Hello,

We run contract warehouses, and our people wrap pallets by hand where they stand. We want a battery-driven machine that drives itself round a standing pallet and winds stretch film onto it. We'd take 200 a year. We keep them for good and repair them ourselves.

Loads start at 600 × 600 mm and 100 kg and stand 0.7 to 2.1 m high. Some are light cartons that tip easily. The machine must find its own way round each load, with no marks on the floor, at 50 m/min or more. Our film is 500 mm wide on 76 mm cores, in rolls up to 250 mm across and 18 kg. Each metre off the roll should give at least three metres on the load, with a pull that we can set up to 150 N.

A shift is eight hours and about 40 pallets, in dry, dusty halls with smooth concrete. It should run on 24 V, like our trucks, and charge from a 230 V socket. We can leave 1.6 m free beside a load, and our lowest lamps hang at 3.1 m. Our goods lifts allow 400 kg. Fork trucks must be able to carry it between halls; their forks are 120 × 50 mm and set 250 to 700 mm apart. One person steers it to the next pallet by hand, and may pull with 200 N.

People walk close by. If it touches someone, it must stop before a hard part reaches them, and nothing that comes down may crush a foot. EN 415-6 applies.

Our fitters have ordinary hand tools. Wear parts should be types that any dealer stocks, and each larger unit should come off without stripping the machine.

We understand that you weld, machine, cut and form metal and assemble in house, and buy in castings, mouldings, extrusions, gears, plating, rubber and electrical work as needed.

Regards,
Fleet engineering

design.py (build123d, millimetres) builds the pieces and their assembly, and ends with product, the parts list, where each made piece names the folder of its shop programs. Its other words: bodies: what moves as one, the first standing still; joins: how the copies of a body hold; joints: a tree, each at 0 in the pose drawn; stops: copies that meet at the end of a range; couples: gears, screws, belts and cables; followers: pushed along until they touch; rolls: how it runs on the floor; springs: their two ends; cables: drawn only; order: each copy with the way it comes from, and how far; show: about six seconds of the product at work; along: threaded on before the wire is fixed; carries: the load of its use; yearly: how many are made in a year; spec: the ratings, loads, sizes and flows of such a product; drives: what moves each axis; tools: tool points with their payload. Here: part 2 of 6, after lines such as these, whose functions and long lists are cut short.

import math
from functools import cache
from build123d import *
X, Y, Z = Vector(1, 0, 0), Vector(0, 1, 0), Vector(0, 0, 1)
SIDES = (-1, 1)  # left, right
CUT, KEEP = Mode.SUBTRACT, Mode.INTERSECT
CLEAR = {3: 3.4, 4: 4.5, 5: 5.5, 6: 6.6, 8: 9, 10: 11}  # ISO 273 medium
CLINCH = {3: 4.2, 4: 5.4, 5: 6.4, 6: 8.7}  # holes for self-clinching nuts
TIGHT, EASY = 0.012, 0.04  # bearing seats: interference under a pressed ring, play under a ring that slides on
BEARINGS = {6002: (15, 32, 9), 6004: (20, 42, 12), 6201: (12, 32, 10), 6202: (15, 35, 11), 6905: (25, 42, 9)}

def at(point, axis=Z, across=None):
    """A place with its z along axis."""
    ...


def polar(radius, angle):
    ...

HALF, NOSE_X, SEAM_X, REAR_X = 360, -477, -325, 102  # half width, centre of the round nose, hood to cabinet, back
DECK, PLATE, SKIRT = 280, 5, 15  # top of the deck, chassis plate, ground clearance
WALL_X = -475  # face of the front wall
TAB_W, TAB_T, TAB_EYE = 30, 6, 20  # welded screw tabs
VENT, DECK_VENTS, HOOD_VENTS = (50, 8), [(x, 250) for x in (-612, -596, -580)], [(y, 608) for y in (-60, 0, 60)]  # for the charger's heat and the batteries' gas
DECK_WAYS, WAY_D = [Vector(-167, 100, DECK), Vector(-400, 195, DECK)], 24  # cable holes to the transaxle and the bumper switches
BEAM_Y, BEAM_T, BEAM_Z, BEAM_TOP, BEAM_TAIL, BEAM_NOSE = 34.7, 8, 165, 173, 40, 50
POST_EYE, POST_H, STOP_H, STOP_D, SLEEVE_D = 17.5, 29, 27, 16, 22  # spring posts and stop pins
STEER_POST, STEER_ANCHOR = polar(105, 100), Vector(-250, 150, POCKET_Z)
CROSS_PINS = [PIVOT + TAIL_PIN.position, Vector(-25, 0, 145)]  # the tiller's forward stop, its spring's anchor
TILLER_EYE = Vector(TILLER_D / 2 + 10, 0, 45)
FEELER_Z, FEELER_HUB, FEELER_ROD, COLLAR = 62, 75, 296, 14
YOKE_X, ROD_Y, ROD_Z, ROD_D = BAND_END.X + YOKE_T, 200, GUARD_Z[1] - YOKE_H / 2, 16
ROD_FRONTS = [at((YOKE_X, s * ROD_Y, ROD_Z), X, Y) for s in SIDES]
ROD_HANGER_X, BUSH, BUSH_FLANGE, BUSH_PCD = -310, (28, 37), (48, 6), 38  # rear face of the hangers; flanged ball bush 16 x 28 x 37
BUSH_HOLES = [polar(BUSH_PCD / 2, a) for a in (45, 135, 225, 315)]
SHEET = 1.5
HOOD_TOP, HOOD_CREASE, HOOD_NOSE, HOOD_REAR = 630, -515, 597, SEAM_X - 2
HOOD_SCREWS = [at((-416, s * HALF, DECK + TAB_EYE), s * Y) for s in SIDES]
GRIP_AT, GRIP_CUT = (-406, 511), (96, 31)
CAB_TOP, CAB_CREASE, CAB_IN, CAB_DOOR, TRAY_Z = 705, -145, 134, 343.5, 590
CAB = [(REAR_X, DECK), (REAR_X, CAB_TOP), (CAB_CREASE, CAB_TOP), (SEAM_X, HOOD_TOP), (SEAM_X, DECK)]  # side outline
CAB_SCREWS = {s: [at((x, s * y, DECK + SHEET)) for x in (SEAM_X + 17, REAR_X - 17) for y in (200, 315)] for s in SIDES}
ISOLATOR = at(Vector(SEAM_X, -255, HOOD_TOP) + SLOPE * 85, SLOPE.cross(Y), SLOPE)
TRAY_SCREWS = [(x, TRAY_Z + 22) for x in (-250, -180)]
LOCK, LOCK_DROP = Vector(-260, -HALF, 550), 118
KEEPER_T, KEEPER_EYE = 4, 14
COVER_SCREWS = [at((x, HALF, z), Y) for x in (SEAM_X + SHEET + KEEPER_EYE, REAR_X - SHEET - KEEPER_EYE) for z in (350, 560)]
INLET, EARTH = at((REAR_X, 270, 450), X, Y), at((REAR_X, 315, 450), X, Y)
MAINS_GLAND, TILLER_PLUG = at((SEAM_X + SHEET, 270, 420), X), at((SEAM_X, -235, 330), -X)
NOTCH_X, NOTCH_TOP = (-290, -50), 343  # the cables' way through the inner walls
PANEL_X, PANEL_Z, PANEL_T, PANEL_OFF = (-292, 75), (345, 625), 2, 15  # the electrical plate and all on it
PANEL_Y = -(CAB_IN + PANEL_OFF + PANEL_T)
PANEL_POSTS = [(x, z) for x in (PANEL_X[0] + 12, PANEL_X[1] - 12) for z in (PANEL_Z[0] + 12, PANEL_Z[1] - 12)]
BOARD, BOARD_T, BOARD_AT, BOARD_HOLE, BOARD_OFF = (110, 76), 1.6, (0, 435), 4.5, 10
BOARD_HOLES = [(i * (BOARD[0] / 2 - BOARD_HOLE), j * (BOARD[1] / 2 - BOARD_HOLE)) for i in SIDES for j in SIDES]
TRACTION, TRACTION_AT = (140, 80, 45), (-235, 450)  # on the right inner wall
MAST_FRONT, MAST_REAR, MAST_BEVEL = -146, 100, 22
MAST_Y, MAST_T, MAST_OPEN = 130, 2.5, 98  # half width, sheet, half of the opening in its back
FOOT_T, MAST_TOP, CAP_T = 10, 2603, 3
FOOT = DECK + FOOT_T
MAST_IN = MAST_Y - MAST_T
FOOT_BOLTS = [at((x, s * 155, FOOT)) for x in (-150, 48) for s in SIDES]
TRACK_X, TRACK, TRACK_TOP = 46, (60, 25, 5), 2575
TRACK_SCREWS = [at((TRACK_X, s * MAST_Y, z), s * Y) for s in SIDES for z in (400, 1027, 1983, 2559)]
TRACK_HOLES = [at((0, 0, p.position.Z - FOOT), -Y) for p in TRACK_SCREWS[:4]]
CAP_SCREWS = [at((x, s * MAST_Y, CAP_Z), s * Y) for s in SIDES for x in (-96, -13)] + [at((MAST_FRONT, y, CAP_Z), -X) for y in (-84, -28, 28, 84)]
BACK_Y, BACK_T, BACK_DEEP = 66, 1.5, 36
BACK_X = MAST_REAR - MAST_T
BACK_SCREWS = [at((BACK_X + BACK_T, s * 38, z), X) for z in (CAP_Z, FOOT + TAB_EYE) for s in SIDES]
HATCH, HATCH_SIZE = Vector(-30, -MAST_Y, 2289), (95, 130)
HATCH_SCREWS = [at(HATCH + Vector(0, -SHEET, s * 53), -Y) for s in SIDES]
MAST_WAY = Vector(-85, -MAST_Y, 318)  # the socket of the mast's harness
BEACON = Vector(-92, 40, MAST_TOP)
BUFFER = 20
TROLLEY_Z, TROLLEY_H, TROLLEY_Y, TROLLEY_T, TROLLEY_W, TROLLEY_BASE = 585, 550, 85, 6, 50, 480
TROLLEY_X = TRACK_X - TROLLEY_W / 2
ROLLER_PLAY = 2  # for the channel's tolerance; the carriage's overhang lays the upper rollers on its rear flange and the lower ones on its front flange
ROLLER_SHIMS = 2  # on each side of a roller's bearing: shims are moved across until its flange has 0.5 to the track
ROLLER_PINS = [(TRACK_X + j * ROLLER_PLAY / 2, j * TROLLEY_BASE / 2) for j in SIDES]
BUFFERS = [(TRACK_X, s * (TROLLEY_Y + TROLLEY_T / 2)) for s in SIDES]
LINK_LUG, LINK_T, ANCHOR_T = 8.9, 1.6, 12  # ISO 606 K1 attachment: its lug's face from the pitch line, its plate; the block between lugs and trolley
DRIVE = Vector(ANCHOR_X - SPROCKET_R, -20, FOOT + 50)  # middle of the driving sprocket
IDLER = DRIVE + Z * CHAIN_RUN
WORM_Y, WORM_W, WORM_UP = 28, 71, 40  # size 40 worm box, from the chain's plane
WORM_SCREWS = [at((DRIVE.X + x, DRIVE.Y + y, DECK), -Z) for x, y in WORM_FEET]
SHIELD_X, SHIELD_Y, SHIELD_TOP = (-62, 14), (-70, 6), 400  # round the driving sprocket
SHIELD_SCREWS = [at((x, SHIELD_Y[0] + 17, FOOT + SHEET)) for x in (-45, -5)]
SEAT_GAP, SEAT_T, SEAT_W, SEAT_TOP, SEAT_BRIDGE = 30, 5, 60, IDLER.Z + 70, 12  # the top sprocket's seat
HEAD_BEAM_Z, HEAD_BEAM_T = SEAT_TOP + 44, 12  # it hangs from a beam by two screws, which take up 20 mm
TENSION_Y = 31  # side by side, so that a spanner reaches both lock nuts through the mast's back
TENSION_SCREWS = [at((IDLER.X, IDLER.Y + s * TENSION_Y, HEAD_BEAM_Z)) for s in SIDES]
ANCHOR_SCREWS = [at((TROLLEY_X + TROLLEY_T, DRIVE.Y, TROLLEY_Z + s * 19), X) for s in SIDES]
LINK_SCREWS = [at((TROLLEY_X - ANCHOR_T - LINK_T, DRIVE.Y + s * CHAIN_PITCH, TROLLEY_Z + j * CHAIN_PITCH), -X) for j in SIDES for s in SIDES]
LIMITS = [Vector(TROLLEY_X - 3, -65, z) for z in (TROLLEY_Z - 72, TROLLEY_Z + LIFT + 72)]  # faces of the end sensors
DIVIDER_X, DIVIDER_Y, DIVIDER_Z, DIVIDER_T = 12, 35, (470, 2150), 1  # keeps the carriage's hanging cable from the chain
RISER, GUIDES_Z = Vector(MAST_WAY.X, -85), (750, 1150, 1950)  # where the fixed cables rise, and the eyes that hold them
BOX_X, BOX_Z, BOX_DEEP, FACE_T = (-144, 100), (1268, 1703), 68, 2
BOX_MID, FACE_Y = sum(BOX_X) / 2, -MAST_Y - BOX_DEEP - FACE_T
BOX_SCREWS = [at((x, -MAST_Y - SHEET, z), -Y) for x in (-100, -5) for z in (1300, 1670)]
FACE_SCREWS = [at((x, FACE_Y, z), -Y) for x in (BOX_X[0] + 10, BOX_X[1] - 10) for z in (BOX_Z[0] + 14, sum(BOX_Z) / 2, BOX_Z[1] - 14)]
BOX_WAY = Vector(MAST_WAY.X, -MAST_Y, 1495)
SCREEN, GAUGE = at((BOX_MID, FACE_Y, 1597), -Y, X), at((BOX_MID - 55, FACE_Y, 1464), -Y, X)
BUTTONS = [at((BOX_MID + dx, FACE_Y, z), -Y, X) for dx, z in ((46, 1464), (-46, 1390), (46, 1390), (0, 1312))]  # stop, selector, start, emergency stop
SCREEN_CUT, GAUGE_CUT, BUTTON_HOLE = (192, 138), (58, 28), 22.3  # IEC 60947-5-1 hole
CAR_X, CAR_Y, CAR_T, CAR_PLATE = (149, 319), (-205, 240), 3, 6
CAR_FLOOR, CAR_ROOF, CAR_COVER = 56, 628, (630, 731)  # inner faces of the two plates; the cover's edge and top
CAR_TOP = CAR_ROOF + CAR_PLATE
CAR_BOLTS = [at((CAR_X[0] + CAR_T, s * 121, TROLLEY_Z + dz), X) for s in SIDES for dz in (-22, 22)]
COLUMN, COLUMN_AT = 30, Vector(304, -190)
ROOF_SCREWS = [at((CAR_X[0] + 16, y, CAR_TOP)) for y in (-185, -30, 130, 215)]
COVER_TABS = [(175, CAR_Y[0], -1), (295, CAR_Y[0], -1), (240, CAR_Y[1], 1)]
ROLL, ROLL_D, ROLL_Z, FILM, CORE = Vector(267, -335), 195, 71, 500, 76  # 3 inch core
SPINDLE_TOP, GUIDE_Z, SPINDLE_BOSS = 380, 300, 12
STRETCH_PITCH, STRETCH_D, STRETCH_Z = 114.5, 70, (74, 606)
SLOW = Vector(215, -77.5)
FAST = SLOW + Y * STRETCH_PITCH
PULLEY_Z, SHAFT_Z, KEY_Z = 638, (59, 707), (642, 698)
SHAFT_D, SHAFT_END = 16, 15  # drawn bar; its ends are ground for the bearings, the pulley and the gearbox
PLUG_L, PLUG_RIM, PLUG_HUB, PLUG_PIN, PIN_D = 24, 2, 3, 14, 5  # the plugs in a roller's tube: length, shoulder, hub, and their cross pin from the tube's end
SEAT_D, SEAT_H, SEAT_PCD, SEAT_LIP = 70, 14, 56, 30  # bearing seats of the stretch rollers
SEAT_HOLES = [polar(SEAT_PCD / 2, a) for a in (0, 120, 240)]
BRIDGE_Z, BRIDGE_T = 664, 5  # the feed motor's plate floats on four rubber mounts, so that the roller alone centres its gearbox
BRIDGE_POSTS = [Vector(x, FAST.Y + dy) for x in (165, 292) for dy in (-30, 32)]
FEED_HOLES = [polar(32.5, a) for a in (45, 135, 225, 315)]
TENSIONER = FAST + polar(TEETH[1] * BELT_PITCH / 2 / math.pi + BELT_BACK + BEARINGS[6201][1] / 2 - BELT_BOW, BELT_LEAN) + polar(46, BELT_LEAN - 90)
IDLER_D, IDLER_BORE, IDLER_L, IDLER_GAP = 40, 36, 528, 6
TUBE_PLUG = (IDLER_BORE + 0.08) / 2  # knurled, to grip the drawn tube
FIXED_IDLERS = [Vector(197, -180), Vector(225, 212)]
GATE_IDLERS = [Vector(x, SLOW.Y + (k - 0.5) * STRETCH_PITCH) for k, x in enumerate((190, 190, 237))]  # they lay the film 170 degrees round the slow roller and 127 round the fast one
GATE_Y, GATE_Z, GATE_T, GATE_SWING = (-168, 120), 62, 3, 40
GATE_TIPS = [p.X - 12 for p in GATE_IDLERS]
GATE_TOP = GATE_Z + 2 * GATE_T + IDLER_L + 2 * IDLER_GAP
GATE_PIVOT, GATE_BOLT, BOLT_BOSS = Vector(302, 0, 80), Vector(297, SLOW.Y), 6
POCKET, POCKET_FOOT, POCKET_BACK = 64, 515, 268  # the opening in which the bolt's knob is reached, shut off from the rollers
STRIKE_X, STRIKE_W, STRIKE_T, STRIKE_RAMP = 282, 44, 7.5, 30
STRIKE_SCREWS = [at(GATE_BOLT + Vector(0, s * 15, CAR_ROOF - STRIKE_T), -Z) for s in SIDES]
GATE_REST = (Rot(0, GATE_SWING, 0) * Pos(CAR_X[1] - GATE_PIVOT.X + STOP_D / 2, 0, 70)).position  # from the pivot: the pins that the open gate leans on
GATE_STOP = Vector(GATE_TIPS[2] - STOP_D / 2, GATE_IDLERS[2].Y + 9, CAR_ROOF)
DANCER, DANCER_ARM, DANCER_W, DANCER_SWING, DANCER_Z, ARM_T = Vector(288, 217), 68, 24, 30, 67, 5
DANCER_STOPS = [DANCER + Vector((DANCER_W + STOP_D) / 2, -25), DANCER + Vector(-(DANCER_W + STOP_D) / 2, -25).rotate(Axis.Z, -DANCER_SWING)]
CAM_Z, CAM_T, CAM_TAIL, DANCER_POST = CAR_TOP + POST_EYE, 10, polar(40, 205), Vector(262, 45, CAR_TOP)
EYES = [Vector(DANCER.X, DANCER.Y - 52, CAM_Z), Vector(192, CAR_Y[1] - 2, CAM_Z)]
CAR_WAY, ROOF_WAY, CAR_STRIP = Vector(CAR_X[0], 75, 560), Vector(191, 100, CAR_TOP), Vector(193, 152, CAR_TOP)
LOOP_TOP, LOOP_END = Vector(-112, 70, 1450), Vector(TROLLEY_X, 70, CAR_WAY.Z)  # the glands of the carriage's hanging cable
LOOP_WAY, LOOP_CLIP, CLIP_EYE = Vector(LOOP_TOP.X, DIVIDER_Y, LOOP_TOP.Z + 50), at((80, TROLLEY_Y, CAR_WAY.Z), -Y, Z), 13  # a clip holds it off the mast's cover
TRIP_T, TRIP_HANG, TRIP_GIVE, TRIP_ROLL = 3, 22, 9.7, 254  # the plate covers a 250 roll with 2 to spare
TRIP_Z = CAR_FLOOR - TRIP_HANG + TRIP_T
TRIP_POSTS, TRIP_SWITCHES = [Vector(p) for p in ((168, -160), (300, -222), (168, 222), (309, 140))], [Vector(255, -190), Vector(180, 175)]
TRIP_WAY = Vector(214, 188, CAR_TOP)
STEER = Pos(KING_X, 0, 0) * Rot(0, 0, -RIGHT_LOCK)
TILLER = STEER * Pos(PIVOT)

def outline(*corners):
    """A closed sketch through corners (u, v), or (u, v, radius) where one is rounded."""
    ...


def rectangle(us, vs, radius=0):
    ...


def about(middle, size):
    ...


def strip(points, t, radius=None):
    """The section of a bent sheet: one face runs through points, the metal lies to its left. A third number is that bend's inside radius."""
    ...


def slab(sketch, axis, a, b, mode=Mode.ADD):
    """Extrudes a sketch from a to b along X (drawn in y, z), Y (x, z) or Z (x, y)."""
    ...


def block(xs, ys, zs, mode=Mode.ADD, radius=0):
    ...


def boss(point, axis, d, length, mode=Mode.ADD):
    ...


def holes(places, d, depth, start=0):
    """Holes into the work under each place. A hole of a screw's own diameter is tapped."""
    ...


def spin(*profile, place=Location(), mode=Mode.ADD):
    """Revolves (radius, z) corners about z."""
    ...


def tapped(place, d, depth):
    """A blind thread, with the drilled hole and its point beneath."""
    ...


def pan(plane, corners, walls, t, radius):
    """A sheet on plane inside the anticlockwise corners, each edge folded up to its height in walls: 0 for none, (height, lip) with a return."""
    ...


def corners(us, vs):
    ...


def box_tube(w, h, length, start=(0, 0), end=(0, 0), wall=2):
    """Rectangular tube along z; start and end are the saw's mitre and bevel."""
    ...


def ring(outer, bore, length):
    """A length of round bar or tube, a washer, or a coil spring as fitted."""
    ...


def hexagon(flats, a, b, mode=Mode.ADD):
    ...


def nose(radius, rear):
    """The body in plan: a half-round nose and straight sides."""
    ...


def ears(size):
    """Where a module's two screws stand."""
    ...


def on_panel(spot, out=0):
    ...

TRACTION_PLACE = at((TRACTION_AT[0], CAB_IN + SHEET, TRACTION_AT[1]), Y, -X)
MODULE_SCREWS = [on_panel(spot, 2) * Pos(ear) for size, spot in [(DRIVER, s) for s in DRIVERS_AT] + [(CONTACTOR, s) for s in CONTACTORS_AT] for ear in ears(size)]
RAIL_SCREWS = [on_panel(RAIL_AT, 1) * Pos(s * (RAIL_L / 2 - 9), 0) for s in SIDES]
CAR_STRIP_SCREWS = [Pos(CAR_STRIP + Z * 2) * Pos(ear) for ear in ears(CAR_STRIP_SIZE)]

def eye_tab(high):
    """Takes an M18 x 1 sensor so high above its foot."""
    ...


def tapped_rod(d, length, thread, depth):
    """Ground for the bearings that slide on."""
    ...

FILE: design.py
# ================================================================ hood
HOOD_LINE = [(HOOD_REAR, HOOD_TOP), (HOOD_CREASE, HOOD_TOP), (NOSE_X - HALF - 5, HOOD_NOSE)]


def make_hood_skirt():
    with BuildPart() as skirt:
        slab(nose(HALF, HOOD_REAR), Z, DECK, HOOD_TOP)
        slab(nose(HALF - SHEET, REAR_X), Z, DECK, HOOD_TOP, CUT)
        slab(outline(*[(x, z - SHEET - 0.02) for x, z in HOOD_LINE], (HOOD_LINE[2][0], DECK), (HOOD_REAR, DECK)), Y, -HALF, HALF, KEEP)
        slab(rectangle(about(GRIP_AT[0], GRIP_CUT[0]), about(GRIP_AT[1], GRIP_CUT[1]), 2), Y, -HALF, HALF, CUT)
        holes(HOOD_SCREWS, CLEAR[6], SHEET)
    return skirt.part


def make_hood_top():
    with BuildPart() as top:
        slab(strip([(HOOD_REAR, TRAY_Z), *HOOD_LINE], SHEET), Y, -HALF, HALF)
        slab(nose(HALF, HOOD_REAR), Z, DECK, HOOD_TOP, KEEP)
        for s in SIDES:  # the rear lip ends inside the skirt
            block((HOOD_REAR - 4, HOOD_REAR), (s * (HALF - 2), s * HALF), (TRAY_Z, HOOD_TOP), CUT)
        for y, z in HOOD_VENTS:
            slab(rectangle(about(y, VENT[0]), about(z, VENT[1]), VENT[1] / 2), X, HOOD_REAR - SHEET, HOOD_REAR, CUT)
    return top.part


# ================================================================ cabinet
def housing(side, outer):
    slab(strip([(REAR_X - 30, DECK), *CAB, (SEAM_X + 30, DECK)], SHEET), Y, side * (CAB_IN + SHEET), side * outer)
    holes(CAB_SCREWS[side], CLEAR[5], SHEET)


def make_left_housing():
    with BuildPart() as shell:
        housing(-1, CAB_DOOR)
        holes([ISOLATOR], BUTTON_HOLE, SHEET)
        holes([TILLER_PLUG], 12.5, SHEET)
    return shell.part


def make_right_housing():
    with BuildPart() as shell:
        housing(1, HALF - SHEET)
        extrude(INLET * rectangle(about(0, 27.5), about(0, 20), 1), amount=SHEET, dir=-X, mode=CUT)  # IEC 60320 C14 cut-out
        holes([EARTH], 5, SHEET)
        holes([MAINS_GLAND], 16.5, SHEET)
    return shell.part


def cabinet_side(a, b):
    slab(outline(CAB[0], *[(*p, 2 * SHEET) for p in CAB[1:4]], CAB[4]), Y, a, b)


def inner_wall(side):
    ys = side * CAB_IN, side * (CAB_IN + SHEET)
    cabinet_side(*ys)
    slab(outline((NOTCH_X[0], DECK), (NOTCH_X[0], NOTCH_TOP, 10), (NOTCH_X[1], NOTCH_TOP, 10), (NOTCH_X[1], FOOT + 2, 5), (72, FOOT + 2), (72, DECK)), Y, *ys, CUT)  # over the cables and the mast's foot
    holes([at((x, ys[1], z), side * Y) for x, z in TRAY_SCREWS], CLINCH[5], SHEET)


def make_left_wall():
    with BuildPart() as wall:
        inner_wall(-1)
        holes([at((x, -CAB_IN, z), Y) for x, z in PANEL_POSTS], 7.1, SHEET)
    return wall.part


def make_right_wall():
    with BuildPart() as wall:
        inner_wall(1)
        holes([TRACTION_PLACE * Pos(ear) for ear in ears(TRACTION)], CLINCH[4], SHEET)
    return wall.part


def make_side_cover():
    with BuildPart() as cover:
        cabinet_side(HALF - SHEET, HALF)
        holes(COVER_SCREWS, CLEAR[4], SHEET)
    return cover.part


def make_keeper():
    with BuildPart() as tab:
        slab(outline((-KEEPER_EYE, -15), (14, -15, 5), (14, 45, 5), (-KEEPER_EYE, 45)), Z, -KEEPER_T, 0)
        holes([(0, 0, 0)], 4, KEEPER_T)
    return tab.part


def make_tray():
    y = CAB_IN
    with BuildPart() as tray:
        slab(strip([(-y, TRAY_Z + 35), (-y, TRAY_Z), (y, TRAY_Z), (y, TRAY_Z + 35)], SHEET), X, SEAM_X, MAST_FRONT - 1)
        holes([at((x, y, z), Y) for x, z in TRAY_SCREWS], CLEAR[5], 2 * y)
    return tray.part


def make_door():
    low = DECK + 6
    edge = [(-x, z) for x, z in [(SEAM_X, low), *CAB[3:0:-1], (REAR_X, low)]]
    with BuildPart() as door:
        pan(Plane((0, -HALF, 0), -X, Y), edge, [HALF - CAB_DOOR - 0.4] * 5, SHEET, 1)
        holes([at(LOCK, -Y)], BUTTON_HOLE, SHEET)
        holes([at(LOCK - Z * LOCK_DROP, -Y)], 18.2, SHEET)
    return door.part


def make_electrical_plate():
    with BuildPart() as plate:
        slab(rectangle(PANEL_X, PANEL_Z, 5), Y, PANEL_Y, PANEL_Y + PANEL_T)
        holes([on_panel(p) for p in PANEL_POSTS], CLEAR[5], PANEL_T)
        holes(MODULE_SCREWS, CLINCH[4], PANEL_T, 2)
        holes(RAIL_SCREWS, CLINCH[4], PANEL_T, 1)
        holes([on_panel(BOARD_AT) * Pos(p) for p in BOARD_HOLES], 4.2, PANEL_T)
    return plate.part


def make_relay_board():  # relays for the lift's brake and the beacon
    with BuildPart() as board:
        block(about(0, BOARD[0]), about(0, BOARD[1]), (0, BOARD_T), radius=2)
        holes([(*p, BOARD_T) for p in BOARD_HOLES], 3.2, BOARD_T)
    return board.part


# ================================================================ mast
def make_mast():
    side = [(MAST_REAR, MAST_OPEN), (MAST_REAR, MAST_Y), (MAST_FRONT + MAST_BEVEL, MAST_Y), (MAST_FRONT, MAST_Y - MAST_BEVEL)]
    with BuildPart() as mast:
        slab(strip(side + [(x, -y) for x, y in side[::-1]], MAST_T), Z, FOOT, MAST_TOP)
        holes(TRACK_SCREWS, CLEAR[5], MAST_T)
        holes(CAP_SCREWS, CLEAR[6], MAST_T)
        holes(HATCH_SCREWS + BOX_SCREWS, CLINCH[5], MAST_T, SHEET)
        holes([at(MAST_WAY, -Y)], 36.5, MAST_T)
        holes([at(BOX_WAY, -Y)], 40, MAST_T)
        slab(rectangle(about(DRIVE.Y + WORM_Y + WORM_W / 2, 90), about(DRIVE.Z + WORM_UP + 18, 126), 45), X, MAST_FRONT, MAST_FRONT + MAST_T, CUT)  # the lift motor passes here
        slab(rectangle(about(HATCH.X, 70), about(HATCH.Z, 84), 8), Y, -MAST_Y, -MAST_IN, CUT)
    return mast.part


def make_mast_foot():
    side = [(MAST_FRONT - 6, 118, 5), (-170, 136, 5), (-170, 175, 8), (68, 175, 8), (68, CAB_IN - 1, 4), (REAR_X, CAB_IN - 1, 2)]
    with BuildPart() as foot:
        slab(outline(*side, *[(x, -y, r) for x, y, r in side[::-1]]), Z, DECK, FOOT)
        holes(FOOT_BOLTS, CLEAR[10], FOOT_T)
        holes([(x, y, FOOT) for x, y in BUFFERS], 6, FOOT_T)
        holes(SHIELD_SCREWS, 6, FOOT_T, SHEET)
        with Locations(*WORM_SCREWS):
            CounterSinkHole(CLEAR[8] / 2, 9.1, FOOT_T, 90)
    return foot.part


def make_track():
    w, h, t = TRACK
    with BuildPart() as track:
        slab(outline((-w / 2, 0), (w / 2, 0), (w / 2, h), (w / 2 - t, h), (w / 2 - t, t), (t - w / 2, t), (t - w / 2, h), (-w / 2, h)), Z, 0, TRACK_TOP - FOOT)
        holes(TRACK_HOLES, 5, t)
    return track.part


def make_mast_cap():
    front, bevel = MAST_FRONT + MAST_T, MAST_BEVEL - 0.5
    edge = [(BACK_X, -MAST_IN), (BACK_X, MAST_IN), (front + bevel, MAST_IN), (front, MAST_IN - bevel), (front, bevel - MAST_IN), (front + bevel, -MAST_IN)]
    with BuildPart() as cap:
        pan(Plane((0, 0, MAST_TOP), X, -Z), edge, [25, 25, 0, 25, 0, 25], CAP_T, CAP_T)
        for s in SIDES:  # the flanges end short of the mast's bevels
            block((front, front + bevel + 2), (s * (MAST_IN - 2 * CAP_T), s * MAST_IN), (MAST_TOP - 25, MAST_TOP), CUT)
            block((front, front + 2 * CAP_T), (s * (MAST_IN - bevel - 2), s * MAST_IN), (MAST_TOP - 25, MAST_TOP), CUT)
        holes(CAP_SCREWS, CLINCH[6], CAP_T, MAST_T)
        holes(BACK_SCREWS[:2], CLINCH[6], CAP_T, BACK_T)
        holes([(x, y, MAST_TOP) for x, y in BUFFERS], CLEAR[6], CAP_T)
        holes([BEACON], 12.5, CAP_T)
    return cap.part


def make_mast_cover():
    x = BACK_X + BACK_T
    with BuildPart() as cover:
        slab(strip([(x - BACK_DEEP, -BACK_Y), (x, -BACK_Y), (x, BACK_Y), (x - BACK_DEEP, BACK_Y)], BACK_T), Z, FOOT + 1, MAST_TOP)
        for s in SIDES:  # the flanges stop under the cap
            block((x - BACK_DEEP, x), (s * (BACK_Y - 2 * BACK_T), s * BACK_Y), (MAST_TOP - 28, MAST_TOP), CUT)
        holes(BACK_SCREWS, CLEAR[6], BACK_T)
    return cover.part


def make_access_plate():
    with BuildPart() as plate:
        slab(rectangle(about(HATCH.X, HATCH_SIZE[0]), about(HATCH.Z, HATCH_SIZE[1]), 3), Y, -MAST_Y - SHEET, -MAST_Y)
        holes(HATCH_SCREWS, CLEAR[5], SHEET)
    return plate.part


def make_sensor_tab():
    with BuildPart() as tab:
        slab(outline((-MAST_IN - LIMITS[0].Y, -30), (15, -15, 6), (15, 15, 6), (-MAST_IN - LIMITS[0].Y, 30)), X, 0, PLATE)
        holes([at((0, 0, 0), -X)], 12, PLATE)
    return tab.part


SEAT_X = MAST_FRONT + MAST_T


def make_gland_tab():  # M20 x 1.5 for a cable gland
    root = SEAT_X - LOOP_TOP.X
    with BuildPart() as tab:
        slab(outline((root, -30), (20, -20, 10), (20, 20, 10), (root, 30)), Z, 0, PLATE)
        holes([Z * PLATE], 20, PLATE)
    return tab.part


def make_cable_guide():
    root = -MAST_IN - RISER.Y
    with BuildPart() as tab:
        slab(outline((-27, root), (27, root), (27, 27, 27), (-27, 27, 27)), Z, -MAST_T, 0)
        holes([(0, 0, 0)], 40, MAST_T)
    return tab.part


def make_divider():  # its flanges turn away from the cable
    with BuildPart() as sheet:
        slab(strip([(DIVIDER_X, DIVIDER_Y - 15), (DIVIDER_X, DIVIDER_Y), (SEAT_X, DIVIDER_Y), (SEAT_X, DIVIDER_Y - 15)], DIVIDER_T), Z, *DIVIDER_Z)
        holes([at(LOOP_WAY, Y)], WAY_D, DIVIDER_T)
    return sheet.part


def make_sprocket_shield():
    with BuildPart() as shield:
        pan(Plane((0, SHIELD_Y[0], 0), -X, Y), corners((-SHIELD_X[1], -SHIELD_X[0]), (FOOT, SHIELD_TOP)), [30, 0, 0, SHIELD_Y[1] - SHIELD_Y[0]], SHEET, SHEET)
        holes(SHIELD_SCREWS, CLEAR[6], SHEET)
    return shield.part


def make_head_beam():  # carries both strands of the chain to the mast's sides
    with BuildPart() as beam:
        block(about(IDLER.X, SEAT_W + 10), about(0, 2 * MAST_IN - 0.4), (HEAD_BEAM_Z - HEAD_BEAM_T, HEAD_BEAM_Z))
        holes(TENSION_SCREWS, CLEAR[10], HEAD_BEAM_T)
    return beam.part


def make_seat_cheek():
    (a, b), low, top = about(IDLER.X, SEAT_W), IDLER.Z - 22, SEAT_TOP - SEAT_BRIDGE
    with BuildPart() as cheek:
        slab(outline((a, top), (a, low, 20), (b, low, 20), (b, top)), Y, 0, SEAT_T)
        holes([at((IDLER.X, 0, IDLER.Z), -Y)], 15.2, SEAT_T)
    return cheek.part


def make_seat_bridge():
    with BuildPart() as bridge:
        block(about(IDLER.X, SEAT_W), about(IDLER.Y, 2 * TENSION_Y + 28), (SEAT_TOP - SEAT_BRIDGE, SEAT_TOP), radius=6)
        holes(TENSION_SCREWS, 10, SEAT_BRIDGE, HEAD_BEAM_Z - SEAT_TOP)
    return bridge.part


def make_idler_shaft():  # DIN 471 groove
    grip = SEAT_GAP + 2 * SEAT_T + 0.2
    with BuildPart() as shaft:
        spin((0, -3), (9.5, -3), (10, -2.5), (10, 0), (7.49, 0), (7.49, grip), (7.15, grip), (7.15, grip + 1.1), (7.49, grip + 1.1), (7.49, grip + 3), (6.9, grip + 3.6), (0, grip + 3.6))
    return shaft.part


def make_sprocket_spacer():
    return ring(20, 16, (SEAT_GAP - BEARINGS[6002][2]) / 2 - 0.1)


# ================================================================ trolley
def make_right_cheek():
    rear, half = TROLLEY_X + TROLLEY_W, TROLLEY_H / 2
    side = [(TROLLEY_X, half, 4), (rear, half, 4), (rear, 120, 40), (105, 40, 20), (CAR_X[0] + 1, 40, 0)]
    with BuildPart() as cheek:
        slab(strip([(TROLLEY_X, TROLLEY_Y), (CAR_X[0], TROLLEY_Y), (CAR_X[0], 136)], TROLLEY_T, 8), Z, -half, half)
        slab(outline(*side, *[(x, -z, r) for x, z, r in side[::-1]]), Y, TROLLEY_Y, 140, KEEP)
        holes([at((x, TROLLEY_Y, z), -Y) for x, z in ROLLER_PINS], 12.2, TROLLEY_T)
        holes([Pos(0, 0, -TROLLEY_Z) * p for p in CAR_BOLTS[2:]], CLEAR[8], TROLLEY_T, CAR_T)
        holes([Pos(0, 0, -TROLLEY_Z) * LOOP_CLIP * Pos(CLIP_EYE, 0)], 4, TROLLEY_T)
    return cheek.part


def make_left_cheek():
    with BuildPart() as cheek:
        add(make_right_cheek())
        mirror(about=Plane.XZ, mode=Mode.REPLACE)
    return cheek.part


def make_trolley_web():
    with BuildPart() as web:
        slab(rectangle(about(0, 2 * TROLLEY_Y), about(TROLLEY_Z, 160)), X, TROLLEY_X, TROLLEY_X + TROLLEY_T)
        holes(ANCHOR_SCREWS, CLEAR[6], TROLLEY_T)
        holes([at(LOOP_END, -X)], 20, TROLLEY_T)
    return web.part


def make_anchor_block():
    with BuildPart() as anchor:
        slab(rectangle(about(DRIVE.Y, 40), about(TROLLEY_Z, 54), 3), X, TROLLEY_X - ANCHOR_T, TROLLEY_X)
        holes(ANCHOR_SCREWS, 6, ANCHOR_T, TROLLEY_T)
        holes(LINK_SCREWS, 4, ANCHOR_T, LINK_T)
    return anchor.part


def bearing_stub(length, shims=0):
    """The upper end of a pin for a 6201 bearing at length, with shims on each side, and a DIN 471 clip."""
    start, end = length - shims, length + 10 + shims
    return [(9, start), (6, start), (6, end), (5.75, end), (5.75, end + 1.1), (6, end + 1.1), (6, end + 3), (5.5, end + 3.5), (0, end + 3.5)]


POM_SEAT = (BEARINGS[6201][1] - 0.09) / 2
ROLLER_OUT = MAST_IN - TRACK[1] + 0.5 - TROLLEY_Y - TROLLEY_T


def make_roller_pin():
    with BuildPart() as pin:
        spin((0, -TROLLEY_T), (5.5, -TROLLEY_T), (6, 0.5 - TROLLEY_T), (6, 0), (9, 0), *bearing_stub(ROLLER_OUT, ROLLER_SHIMS))
    return pin.part


def make_trolley_roller():  # the flange steers it along the track's edge
    r = (TRACK[0] - ROLLER_PLAY) / 2 - TRACK[2]
    with BuildPart() as roller:
        spin((16.5, -5), (29.5, -5), (30, -4.5), (30, -1), (r, -1), (r, 13), (r - 1, 14), (13, 14), (13, 10), (POM_SEAT, 10), (POM_SEAT, -4.5))
    return roller.part


# ================================================================ control box
def make_control_box():
    with BuildPart() as box:
        pan(Plane((0, -MAST_Y, 0), X, -Y), corners(BOX_X, BOX_Z), [BOX_DEEP, (BOX_DEEP, 19), BOX_DEEP, (BOX_DEEP, 19)], SHEET, 1)
        holes(BOX_SCREWS, CLEAR[5], SHEET)
        holes(FACE_SCREWS, CLINCH[3], SHEET, FACE_T)
        holes([at(BOX_WAY, Y)], 48, SHEET)
    return box.part


def make_face_plate():
    with BuildPart() as plate:
        slab(rectangle(BOX_X, BOX_Z, 3), Y, FACE_Y, FACE_Y + FACE_T)
        holes(FACE_SCREWS, CLEAR[3], FACE_T)
        holes(BUTTONS, BUTTON_HOLE, FACE_T)
        for place, (w, h) in ((SCREEN, SCREEN_CUT), (GAUGE, GAUGE_CUT)):
            extrude(place * rectangle(about(0, w), about(0, h), 1), amount=FACE_T, dir=Y, mode=CUT)
    return plate.part


# ================================================================ carriage frame
def make_carriage_back():
    with BuildPart() as back:
        pan(Plane.YZ.offset(CAR_X[0]), corners(CAR_Y, (CAR_FLOOR, CAR_ROOF)), [0, 20, 26, 20], CAR_T, CAR_T)
        slab(rectangle(about(0, 220), (CAR_FLOOR + 45, TROLLEY_Z - 65), 25), X, CAR_X[0], CAR_X[0] + CAR_T, CUT)  # the mast covers this window
        holes(CAR_BOLTS, CLEAR[8], CAR_T)
        holes(ROOF_SCREWS, CLINCH[6], CAR_T, CAR_PLATE)
        holes([at(CAR_WAY, -X)], WAY_D, CAR_T)
    return back.part


def roller_holes(top):
    """What both carriage plates have in line."""
    holes([p + Z * top for p in (SLOW, FAST)], SEAT_LIP, CAR_PLATE)
    holes([p + q + Z * top for p in (SLOW, FAST) for q in SEAT_HOLES] + [p + Z * top for p in FIXED_IDLERS], CLEAR[6], CAR_PLATE)
    holes([DANCER + Z * top], 14, CAR_PLATE)


def carriage_plan():
    (x0, x1), (y0, y1) = CAR_X, CAR_Y
    return outline((x0, y1), (x0, y0), (ROLL.X - 38, ROLL.Y - 52, 45), (x1, ROLL.Y - 52, 52), (x1, y1, 5))


def make_carriage_floor():
    with BuildPart() as floor:
        slab(carriage_plan(), Z, CAR_FLOOR - CAR_PLATE, CAR_FLOOR)
        roller_holes(CAR_FLOOR)
        holes([ROLL + Z * CAR_FLOOR], 20.2, CAR_PLATE)
        holes([p + Z * CAR_FLOOR for p in DANCER_STOPS], 10.2, CAR_PLATE)
        holes([p + Z * CAR_FLOOR for p in TRIP_POSTS], 7.7, CAR_PLATE)  # wide enough for the trip plate to tilt
        holes([p + Z * CAR_FLOOR for p in TRIP_SWITCHES], 12, CAR_PLATE)
    return floor.part


def make_trip_plate():
    with BuildPart() as plate:
        slab(carriage_plan(), Z, TRIP_Z - TRIP_T, TRIP_Z)
        boss(ROLL + Z * (TRIP_Z - TRIP_T), Z, TRIP_ROLL, TRIP_T)
        holes([p + Z * TRIP_Z for p in TRIP_POSTS], 7.1, TRIP_T)
    return plate.part


def make_carriage_roof():
    with BuildPart() as roof:
        block(CAR_X, CAR_Y, (CAR_ROOF, CAR_TOP), radius=3)
        roller_holes(CAR_TOP)
        holes(ROOF_SCREWS + [COLUMN_AT + Z * CAR_TOP], CLEAR[6], CAR_PLATE)
        holes([p + Z * CAR_TOP for p in BRIDGE_POSTS], 6, CAR_PLATE)
        holes(CAR_STRIP_SCREWS, 4, CAR_PLATE, 2)
        holes(STRIKE_SCREWS, 5, CAR_PLATE, STRIKE_T)
        holes([DANCER_POST], 8.2, CAR_PLATE)
        holes([GATE_STOP + Z * CAR_PLATE], 10.2, CAR_PLATE)
        holes([GATE_BOLT + Z * CAR_TOP], 12, CAR_PLATE)
        holes([TRIP_WAY], WAY_D, CAR_PLATE)
        holes([ROOF_WAY], 20, CAR_PLATE)
        block(about(TENSIONER.X + 2, 20), about(TENSIONER.Y, CLEAR[6]), (CAR_ROOF, CAR_TOP), CUT, CLEAR[6] / 2)
    return roof.part


def make_carriage_column():
    with BuildPart() as tube:
        box_tube(COLUMN, COLUMN, CAR_ROOF - CAR_FLOOR - CAR_PLATE)
    return tube.part


def make_column_cap():
    with BuildPart() as cap:
        block(about(0, COLUMN), about(0, COLUMN), (-CAR_PLATE, 0), radius=4)
        holes([(0, 0, 0)], 6, CAR_PLATE)
    return cap.part


def make_carriage_cover():
    xs, ys = (CAR_X[0] - 0.5 - SHEET, CAR_X[1] + 0.5 + SHEET), (-CAR_Y[1] - SHEET, SHEET - CAR_Y[0])
    with BuildPart() as cover:
        pan(Plane((0, 0, CAR_COVER[1]), X, -Z), corners(xs, ys), [CAR_COVER[1] - CAR_COVER[0]] * 4, SHEET, 1)
        holes([at((x, y, CAR_TOP + TAB_EYE), -s * Y) for x, y, s in COVER_TABS], CLEAR[6], SHEET)
        holes([at((EYES[1].X, CAR_Y[1], CAM_Z), -Y)], 22, SHEET)
    return cover.part


def make_eye_tab():
    return eye_tab(POST_EYE)


# ================================================================ pre-stretch rollers and their drive
def make_bearing_seat():  # a 6202's outer ring slides in it: the roof shuts the upper one in, the lower one floats by 1 each way
    r, bore, deep = SEAT_D / 2, (BEARINGS[6202][1] + EASY / 2) / 2, BEARINGS[6202][2]
    with BuildPart() as seat:
        spin((SEAT_LIP / 2, -SEAT_H), (r - 0.5, -SEAT_H), (r, 0.5 - SEAT_H), (r, -0.5), (r - 0.5, 0), (18, 0), (bore, -0.5), (bore, -deep), (SEAT_LIP / 2, -deep))
        holes(SEAT_HOLES, 6, SEAT_H)
    return seat.part


PLUG_PINS = [STRETCH_Z[0] + PLUG_PIN, STRETCH_Z[1] - PLUG_PIN]


def make_stretch_tube():
    with BuildPart() as tube:
        add(ring(60, 56, STRETCH_Z[1] - STRETCH_Z[0]))
        holes([at((30, 0, z - STRETCH_Z[0]), X) for z in PLUG_PINS], PIN_D, 60)
    return tube.part


def make_stretch_sleeve():  # vulcanised on the finished core, which its shaft centres in the mould
    return ring(STRETCH_D, 60, STRETCH_Z[1] - STRETCH_Z[0])


K5 = (SHAFT_END + TIGHT) / 2  # seat of a 6202 bearing
PLUG_R, PLUG_BORE = 56.08 / 2, SHAFT_D + 0.03


def make_roller_plug():  # z = 0 at the tube's end; reamed for the shaft, and knurled to grip the drawn tube. Its hub bears on an inner ring alone
    r, bore = PLUG_R, PLUG_BORE / 2
    with BuildPart() as plug:
        spin((bore, -PLUG_L), (r - 0.8, -PLUG_L), (r, 1.5 - PLUG_L), (r, 0), (30, 0), (30, PLUG_RIM), (10, PLUG_RIM), (10, PLUG_HUB), (bore, PLUG_HUB))
        holes([at((r, 0, -PLUG_PIN), X)], PIN_D, 2 * r)
    return plug.part


def make_roller_spacer():  # from the upper plug to its bearing
    return ring(20, 16, CAR_ROOF - BEARINGS[6202][2] - STRETCH_Z[1] - PLUG_HUB)


KEYWAY = (*KEY_Z, 5, 4.5)  # DIN 6885: from, to, width, floor from the axis
SHAFT_STEPS = [(SHAFT_Z[0], STRETCH_Z[0] - PLUG_HUB, 2 * K5), (STRETCH_Z[1] + PLUG_HUB, CAR_TOP, 2 * K5), (CAR_TOP, SHAFT_Z[1], SHAFT_END - 0.02)]  # from, to, diameter


def make_stretch_shaft():  # one bar through the roller; both bearing seats and the drive end are ground in one setting
    with BuildPart() as shaft:
        boss(Z * SHAFT_STEPS[0][1], Z, SHAFT_D, SHAFT_STEPS[1][0] - SHAFT_STEPS[0][1])
        for a, b, d in SHAFT_STEPS:
            boss(Z * a, Z, d, b - a)
        slab(rectangle(about(0, KEYWAY[2]), KEYWAY[:2], KEYWAY[2] / 2), X, KEYWAY[3], SHAFT_D / 2, CUT)
        holes([at((SHAFT_D / 2, 0, z), X) for z in PLUG_PINS], PIN_D, SHAFT_D)
        tapped(at(Z * SHAFT_Z[1]), 5, 12)
    return shaft.part


def make_motor_plate():
    with BuildPart() as plate:
        block((BRIDGE_POSTS[0].X - 10, BRIDGE_POSTS[-1].X + 10), about(FAST.Y, 84), (BRIDGE_Z, BRIDGE_Z + BRIDGE_T), radius=6)
        top = Z * (BRIDGE_Z + BRIDGE_T)
        holes([p + top for p in BRIDGE_POSTS] + [FAST + p + top for p in FEED_HOLES], CLEAR[6], BRIDGE_T)
        holes([FAST + top], 34, BRIDGE_T)
    return plate.part


TENSIONER_H = PULLEY_Z + 5 - CAR_TOP


def make_tensioner_pin():
    with BuildPart() as pin:
        spin((0, 0), (8.5, 0), (9, 0.5), *bearing_stub(TENSIONER_H))
        tapped(at((0, 0, 0), -Z), 6, 10)
    return pin.part


# ================================================================ idlers, gate and dancer
def make_idler_tube():
    return ring(IDLER_D, IDLER_BORE, IDLER_L - 4)


def make_idler_cap():  # for a 6201 bearing
    r = IDLER_D / 2
    with BuildPart() as cap:
        spin((16.4, 0), (r, 0), (r, -2), (TUBE_PLUG, -2), (TUBE_PLUG, -13), (r - 2.3, -14), (13, -14), (13, -10), (POM_SEAT, -10), (POM_SEAT, -0.4))
    return cap.part


def make_short_idler_rod():
    return tapped_rod(12, IDLER_L + 2 * IDLER_GAP, 6, 16)


def make_long_idler_rod():
    return tapped_rod(12, CAR_ROOF - CAR_FLOOR, 6, 16)


def make_idler_sleeve():  # between the inner rings
    return ring(16, 13, IDLER_L - 2 * BEARINGS[6201][2])


def make_short_spacer():
    return ring(16, 13, IDLER_GAP - 0.1)


def make_long_spacer():
    return ring(16, 13, CAR_ROOF - CAR_FLOOR - IDLER_L - IDLER_GAP - 0.1)


def make_gate():
    back, tip, zs = CAR_X[1], GATE_TIPS[0], (GATE_Z, GATE_TOP)
    with BuildPart() as gate:
        pan(Plane((back, 0, 0), -Y, -X), corners((-GATE_Y[1], -GATE_Y[0]), zs), [back - tip, 30, back - tip, 30], GATE_T, GATE_T)
        for p in (SLOW, FAST):  # its fingers reach past the stretch rollers
            block((tip - 60, p.X + 39), about(p.Y, 78), zs, CUT, 39)
        block((tip - 60, 240), (GATE_Y[0] - 30, GATE_IDLERS[0].Y - 17), zs, CUT, 10)
        block((tip - 60, GATE_TIPS[2]), (FAST.Y, GATE_Y[1]), zs, CUT)
        slab(rectangle(about(GATE_BOLT.Y, POCKET), (POCKET_FOOT, GATE_TOP - 10), 8), X, back - GATE_T, back, CUT)
        holes([p + Z * GATE_TOP for p in GATE_IDLERS], CLEAR[6], GATE_TOP - GATE_Z)
        holes([GATE_BOLT + Z * GATE_TOP], 16.5, GATE_T)
        holes([at(GATE_PIVOT + Y * GATE_Y[1], Y)], 8.2, GATE_Y[1] - GATE_Y[0])
    return gate.part

def make_knob_pocket():
    deep, wide = CAR_X[1] - GATE_T - POCKET_BACK, POCKET + 24
    with BuildPart() as pocket:
        pan(Plane.YZ.offset(POCKET_BACK), corners(about(GATE_BOLT.Y, wide), (POCKET_FOOT - 6, GATE_TOP - 2 * GATE_T)), [deep, deep, 0, deep], SHEET, 1)
    return pocket.part


STRIKE = [(STRIKE_X, 0), (STRIKE_X, -STRIKE_T), (CAR_X[1] - (STRIKE_T - 0.5) / math.tan(math.radians(STRIKE_RAMP)), -STRIKE_T), (CAR_X[1], -0.5), (CAR_X[1], 0)]


def make_gate_strike():  # its ramp pushes the bolt down as the gate shuts; of plastic, so that the sensor over its hole sees the bolt alone
    with BuildPart() as strike:
        slab(outline(*STRIKE), Z, *about(0, STRIKE_W))
        holes([at((GATE_BOLT.X, 0, 0), Y)], CLEAR[8], STRIKE_T)
        holes([at((GATE_BOLT.X, 0, p.position.Y - GATE_BOLT.Y), Y) for p in STRIKE_SCREWS], CLEAR[5], STRIKE_T)
    return strike.part


def make_gate_lug():  # carries the gate's pivot and a pin for it to lean on
    foot, edge, (x, _, z) = CAR_FLOOR - GATE_PIVOT.Z, CAR_X[1] - GATE_PIVOT.X, GATE_REST
    with BuildPart() as lug:
        slab(outline((-27, foot), (edge, foot), (x + 12, z - 12, 8), (x + 12, z + 14, 10), (x - 12, z + 14, 10), (-13, 11, 10)), Y, 0, CAR_PLATE)
        holes([at((0, 0, 0), -Y)], 6, CAR_PLATE)
        holes([at(GATE_REST, -Y)], 10.2, CAR_PLATE)
    return lug.part


def make_bolt_boss():  # M16 x 1.5 for the index plunger
    with BuildPart() as nut:
        Cylinder(14, BOLT_BOSS, align=(Align.CENTER, Align.CENTER, Align.MAX))
        holes([(0, 0, 0)], 16, BOLT_BOSS)
    return nut.part


DANCER_FOOT = CAR_FLOOR - 8.5


def make_dancer_shaft():  # the cam's screw goes through it
    with BuildPart() as shaft:
        add(ring(12, 0, CAM_Z + CAM_T / 2 + 3 - DANCER_FOOT))
        holes([at((0, 6, CAM_Z - DANCER_FOOT), Y)], 5.2, 12)
    return shaft.part


def make_dancer_arm():
    r = DANCER_W / 2
    with BuildPart() as arm:
        block((-r, r), (-DANCER_ARM - r, r), (0, ARM_T), radius=r)
        holes([Z * ARM_T], 12.2, ARM_T)
        holes([(0, -DANCER_ARM, ARM_T)], CLEAR[6], ARM_T)
    return arm.part


def make_dancer_spacer():
    return ring(16, 13, DANCER_Z - CAR_FLOOR - 1.1)


def make_dancer_cam():  # its edge nears the sensor by 5 mm over the dancer's swing
    out = polar(9, 190)
    side = out.cross(Z)
    with BuildPart() as cam:
        with BuildSketch(Plane.XY.offset(-CAM_T / 2)):
            with BuildLine():
                ThreePointArc(polar(43, -102), polar(47, -78), polar(51, -54))
                Polyline(polar(51, -54), (14, 0), (14, 14), (-8, 14), CAM_TAIL + out + side, CAM_TAIL + out - side, CAM_TAIL - out * 2 - side, polar(43, -102))
            make_face()
        extrude(amount=CAM_T)
        holes([Z * CAM_T / 2], 12, CAM_T)
        holes([CAM_TAIL + Z * CAM_T / 2], 10, CAM_T)
        tapped(at(Y * 14, Y), 5, 27)
    return cam.part


# ================================================================ film spindle
def make_spindle_post():
    length = SPINDLE_TOP - CAR_FLOOR + CAR_PLATE
    with BuildPart() as post:
        Cylinder(10, length, align=(Align.CENTER, Align.CENTER, Align.MIN))
        tapped(at(Z * length), 8, 20)
    return post.part


def make_spindle_boss():  # spreads a knock on the roll into the floor plate
    return ring(60, 20.2, SPINDLE_BOSS)


def make_friction_disc():
    return ring(90, 66, 2)


HUB_H = ROLL_Z - CAR_FLOOR - 2


SPIGOT_R, DETENT = CORE / 2 - 0.25, (10, 13)
DETENTS = [at(polar(SPIGOT_R, a) + Z * (HUB_H + 12), polar(1, a)) for a in (0, 90, 180, 270)]


def make_core_hub():  # the core stands on its flange, and four sprung balls in its spigot make the roll turn the brake
    r = SPIGOT_R
    with BuildPart() as hub:
        spin((33, 0), (49.5, 0), (50, 0.5), (50, HUB_H - 0.5), (49.5, HUB_H), (r, HUB_H), (r, HUB_H + 20), (r - 6, HUB_H + 30),
             (TUBE_PLUG, HUB_H + 30), (TUBE_PLUG, HUB_H + 44), (17.5, HUB_H + 45), (10.25, HUB_H + 45), (10.25, SPINDLE_BOSS), (33, SPINDLE_BOSS))
        for p in DETENTS:
            spin((0, 0), (DETENT[0] / 2, 0), (DETENT[0] / 2, -DETENT[1]), (0, -DETENT[1] - 3), place=p, mode=CUT)
    return hub.part


def make_core_tube():
    return ring(IDLER_D, IDLER_BORE, GUIDE_Z - ROLL_Z - 30)


def make_core_guide():
    r = CORE / 2 - 0.5
    with BuildPart() as guide:
        spin((10.25, -15), (17.5, -15), (TUBE_PLUG, -14), (TUBE_PLUG, 0), (r - 1, 0), (r, 1), (r, 18), (r - 12, 40), (10.25, 40))
    return guide.part


# ================================================================ springs, drawn as fitted
def spot(place, point=(0, 0, 0)):
    return (place * Pos(point)).position


def between(a, b, first, last):
    """The two ends of a spring's coils, so far inside its anchors a and b."""
    way = (b - a).normalized()
    return a + way * first, b - way * last


# The steering spring presses the feeler on the load with about 115 N when the machine runs straight, and still turns it in with 16 N m at 42 degrees.
STEER_SPRING = between(spot(STEER, STEER_POST + Z * (BEAM_TOP + POST_EYE)), STEER_ANCHOR - Z * POST_EYE, 7.6, 7.6)
TILLER_SPRING = between(spot(TILLER, TILLER_EYE), spot(STEER, CROSS_PINS[1]), 9.5, 8)
DANCER_SPRING = between(DANCER + CAM_TAIL + Z * CAM_Z, DANCER_POST + Z * POST_EYE, 11, 7.6)  # 36 turns, 16 N/mm: 55 N at rest, 385 N at full swing
BUMPER_SPRINGS = [(p.position, Vector(WALL_X, p.position.Y, ROD_Z)) for p in ROD_FRONTS]
BRAKE_SPRING = ROLL + Z * (GUIDE_Z + 44), ROLL + Z * SPINDLE_TOP
COILS = {"Steering spring": (30, 4, STEER_SPRING), "Tiller spring": (28, 4, TILLER_SPRING), "Dancer spring": (18, 3.6, DANCER_SPRING),
         "Bumper spring": (21, 1.5, BUMPER_SPRINGS[0]), "Brake spring": (28, 2.5, BRAKE_SPRING)}  # outside diameter, wire, ends


def coil(name):
    outer, wire, (a, b) = COILS[name]
    return ring(outer, outer - 2 * wire, round((b - a).length, 2))


def make_steering_spring():
    return coil("Steering spring")


def make_tiller_spring():
    return coil("Tiller spring")


def make_dancer_spring():
    return coil("Dancer spring")


def make_bumper_spring():
    return coil("Bumper spring")


def make_brake_spring():
    return coil("Brake spring")


# ================================================================ bought: standard parts
FLATS, NUTS = {5: 8, 6: 10, 8: 13, 10: 16}, {5: 4.7, 8: 6.8, 10: 8.4}
KEYS = {3: 2, 4: 2.5, 5: 3, 6: 4, 8: 5}
BUTTON_HEADS = {3: 5.7, 4: 7.6, 5: 9.5, 6: 10.5, 8: 14}
CAP_HEADS = {4: (7, 3), 5: (8.5, 4), 6: (10, 5), 8: (13, 6)}
WASHERS = {6: (6.4, 12, 1.6), 8: (8.4, 16, 1.6), 10: (10.5, 20, 2)}
CLINCH_NUTS = {3: (6.3, 1.5), 4: (7.9, 2), 5: (8.7, 2), 6: (11, 4)}


@cache
def standard(code):
    """A screw, nut or washer by its standard's name."""
    kind, size = code.split(" M")
    d, length = (*map(int, size.split("x")), 0)[:2]
    r = d / 2
    shank = [(0, -length), (r - 0.6, -length), (r, 0.6 - length)]
    with BuildPart() as part:
        if kind == "ISO7380":
            head, high = BUTTON_HEADS[d] / 2, 0.55 * d
            spin(*shank, (r, 0), (head, 0), (head, 0.15 * high), (0.75 * head, 0.8 * high, 0.5 * head), (0.42 * head, high), (0, high))
            hexagon(KEYS[d], 0.4 * high, high, CUT)
        elif kind == "ISO4762":
            spin(*shank, (r, 0), (CAP_HEADS[d][0] / 2, 0), (CAP_HEADS[d][0] / 2, 0.9 * d), (CAP_HEADS[d][0] / 2 - 0.1 * d, d), (0, d))
            hexagon(CAP_HEADS[d][1], 0.45 * d, d, CUT)
        elif kind == "ISO4017":
            spin(*shank, (r, 0), (0, 0))
            hexagon(FLATS[d], 0, 0.65 * d)
        elif kind == "ISO10642":
            spin(*shank, (r, -0.62 * d), (1.12 * d, 0), (0, 0))
            hexagon(KEYS[d], -0.4 * d, 0, CUT)
        elif kind == "ISO4026":
            spin(*shank, (r, 0), (0, 0))
            hexagon(r, -0.4 * length, 0, CUT)
        elif kind == "ROD":
            spin((0, -length), (r, -length), (r, 0), (0, 0))
        elif kind in ("ISO4032", "ISO7040"):
            hexagon(FLATS[d], 0, NUTS[d])
            if kind == "ISO7040":
                boss(Z * NUTS[d], Z, 0.9 * FLATS[d], 0.3 * d)
            boss((0, 0, 0), Z, d, 2 * d, CUT)
        elif kind == "ISO7089":
            add(ring(WASHERS[d][1], WASHERS[d][0], WASHERS[d][2]))
        elif kind == "CLINCH":
            neck, body, high = CLINCH[d] / 2, CLINCH_NUTS[d][0] / 2, CLINCH_NUTS[d][1]
            spin((r, -0.9), (neck, -0.9), (neck, 0), (body, 0), (body, high), (r, high))
        elif kind == "STUD":
            spin((0, 0), (r, 0), (r, length - 0.6), (r - 0.6, length), (0, length))
        elif kind == "STANDOFF":
            add(ring({3: 4.2, 5: 7.1}[d], d, length))
    return part.part


def race(number, outer):
    """One ring of a shielded ball bearing."""
    bore, outside, width = BEARINGS[number]
    gap = bore + 0.32 * (outside - bore)
    return ring(outside, gap + 0.5, width) if outer else ring(gap, bore, width)


@cache
def circlip(groove, outside, t=1):  # DIN 471
    with BuildPart() as clip:
        add(ring(outside, groove, t))
        block((0, outside), (-1, 1), (0, 1), CUT)
    return clip.part


@cache
def lock_nut(d, flats, high):
    with BuildPart() as nut:
        hexagon(flats, 0, high)
        holes([Z * high], d, high)
    return nut.part


@cache
def parallel_key(w, h, length):  # DIN 6885 A; it lies along z, its underside at x = 0
    with BuildPart() as key:
        slab(rectangle(about(0, w), (0, length), w / 2), X, 0, h)
    return key.part


@cache
def rubber_buffer(d, thread, stud):
    with BuildPart() as buffer:
        spin((0, -stud), (thread / 2, -stud), (thread / 2, 0), (d / 2, 0), (d / 2, d), (0, d))
    return buffer.part


def make_top_buffer():
    with BuildPart() as buffer:
        boss((0, 0, 0), -Z, BUFFER, BUFFER)
        holes([(0, 0, 0)], 6, 9)
    return buffer.part


@cache
def make_motor_mount():
    high = BRIDGE_Z - CAR_TOP
    with BuildPart() as mount:
        spin((0, -CAR_PLATE), (3, -CAR_PLATE), (3, 0), (10, 0), (10, high), (3, high), (3, high - 7), (0, high - 7))
    return mount.part


@cache
def make_ball_bush():  # z = 0 at the back of its flange
    with BuildPart() as bush:
        spin((ROD_D / 2, 0), (BUSH_FLANGE[0] / 2, 0), (BUSH_FLANGE[0] / 2, BUSH_FLANGE[1]), (BUSH[0] / 2, BUSH_FLANGE[1]), (BUSH[0] / 2, BUSH[1] - 0.5), (BUSH[0] / 2 - 0.5, BUSH[1]), (ROD_D / 2, BUSH[1]))
        holes([p + Z * BUSH_FLANGE[1] for p in BUSH_HOLES], CLEAR[4], BUSH_FLANGE[1])
    return bush.part


@cache
def make_core_detent():  # its ball is drawn as the core presses it in
    r = DETENT[0] / 2 + 0.02
    with BuildPart() as plunger:
        spin((0, -DETENT[1]), (r - 0.5, -DETENT[1]), (r, 0.5 - DETENT[1]), (r, -0.5), (2.3, -0.5), (0.6, CORE / 2 - SPIGOT_R), (0, CORE / 2 - SPIGOT_R))
    return plunger.part


@cache
def clevis_pin(grip):
    with BuildPart() as pin:
        spin((0, 3), (8, 3), (9, 2), (9, 0), (6, 0), (6, -grip), (5.75, -grip), (5.75, -grip - 1.1), (6, -grip - 1.1), (6, -grip - 3), (5.4, -grip - 3.6), (0, -grip - 3.6))
    return pin.part


@cache
def make_flanged_bush():
    with BuildPart() as bush:
        spin((6.03, -8), (6.8, -8), (7.02, -7.4), (7.02, 0), (10, 0), (10, 1), (6.03, 1))
    return bush.part


def make_kingpin_nut():  # KM5
    with BuildPart() as nut:
        spin((12.5, 0), (16, 0), (19, 2), (19, 7), (12.5, 7))
        with PolarLocations(19, 4):
            Box(4, 5, 20, mode=CUT)
    return nut.part


def make_shaft_collar():  # DIN 705
    with BuildPart() as collar:
        add(ring(32, 20.05, COLLAR))
        holes([at((16, 0, COLLAR / 2), X)], 6, 10)
    return collar.part


@cache
def make_gate_pivot():
    with BuildPart() as screw:
        spin((0, -10), (3, -10), (3, -4), (3.99, -4), (3.99, 0), (6.5, 0), (6.5, 5.5), (0, 5.5))
        hexagon(4, 2.5, 5.5, CUT)
    return screw.part


# ================================================================ bought: wheels and transaxle
@cache
def tyre(d, rim, width):
    with BuildPart() as part:
        spin((rim / 2, 3), (rim / 2 + 5, 0), (d / 2, 0, width / 6), (d / 2, width, width / 6), (rim / 2 + 5, width), (rim / 2, width - 3))
    return part.part


def wheel_centre(rim, width, hub, sunk):
    """A cast centre whose web steps in and out in ten sectors."""
    inner = rim / 2 - 5
    spin((0, 3), (rim / 2, 3), (rim / 2, width - 3), (inner, width - 3), (inner - 1, width - 7), (0, width - 7))
    for first, span, zs in ((90, sunk, (14, width)), (126, 60 - sunk, (0, width - 14))):
        for k in range(5):
            a, b = about(first + 72 * k, span)
            slab(outline(*[(*tuple(polar(r, t))[:2], 2) for r, t in ((hub / 2 + 3, a), (inner - 2, a), (inner - 2, (a + b) / 2), (inner - 2, b), (hub / 2 + 3, b))]), Z, *zs, CUT)
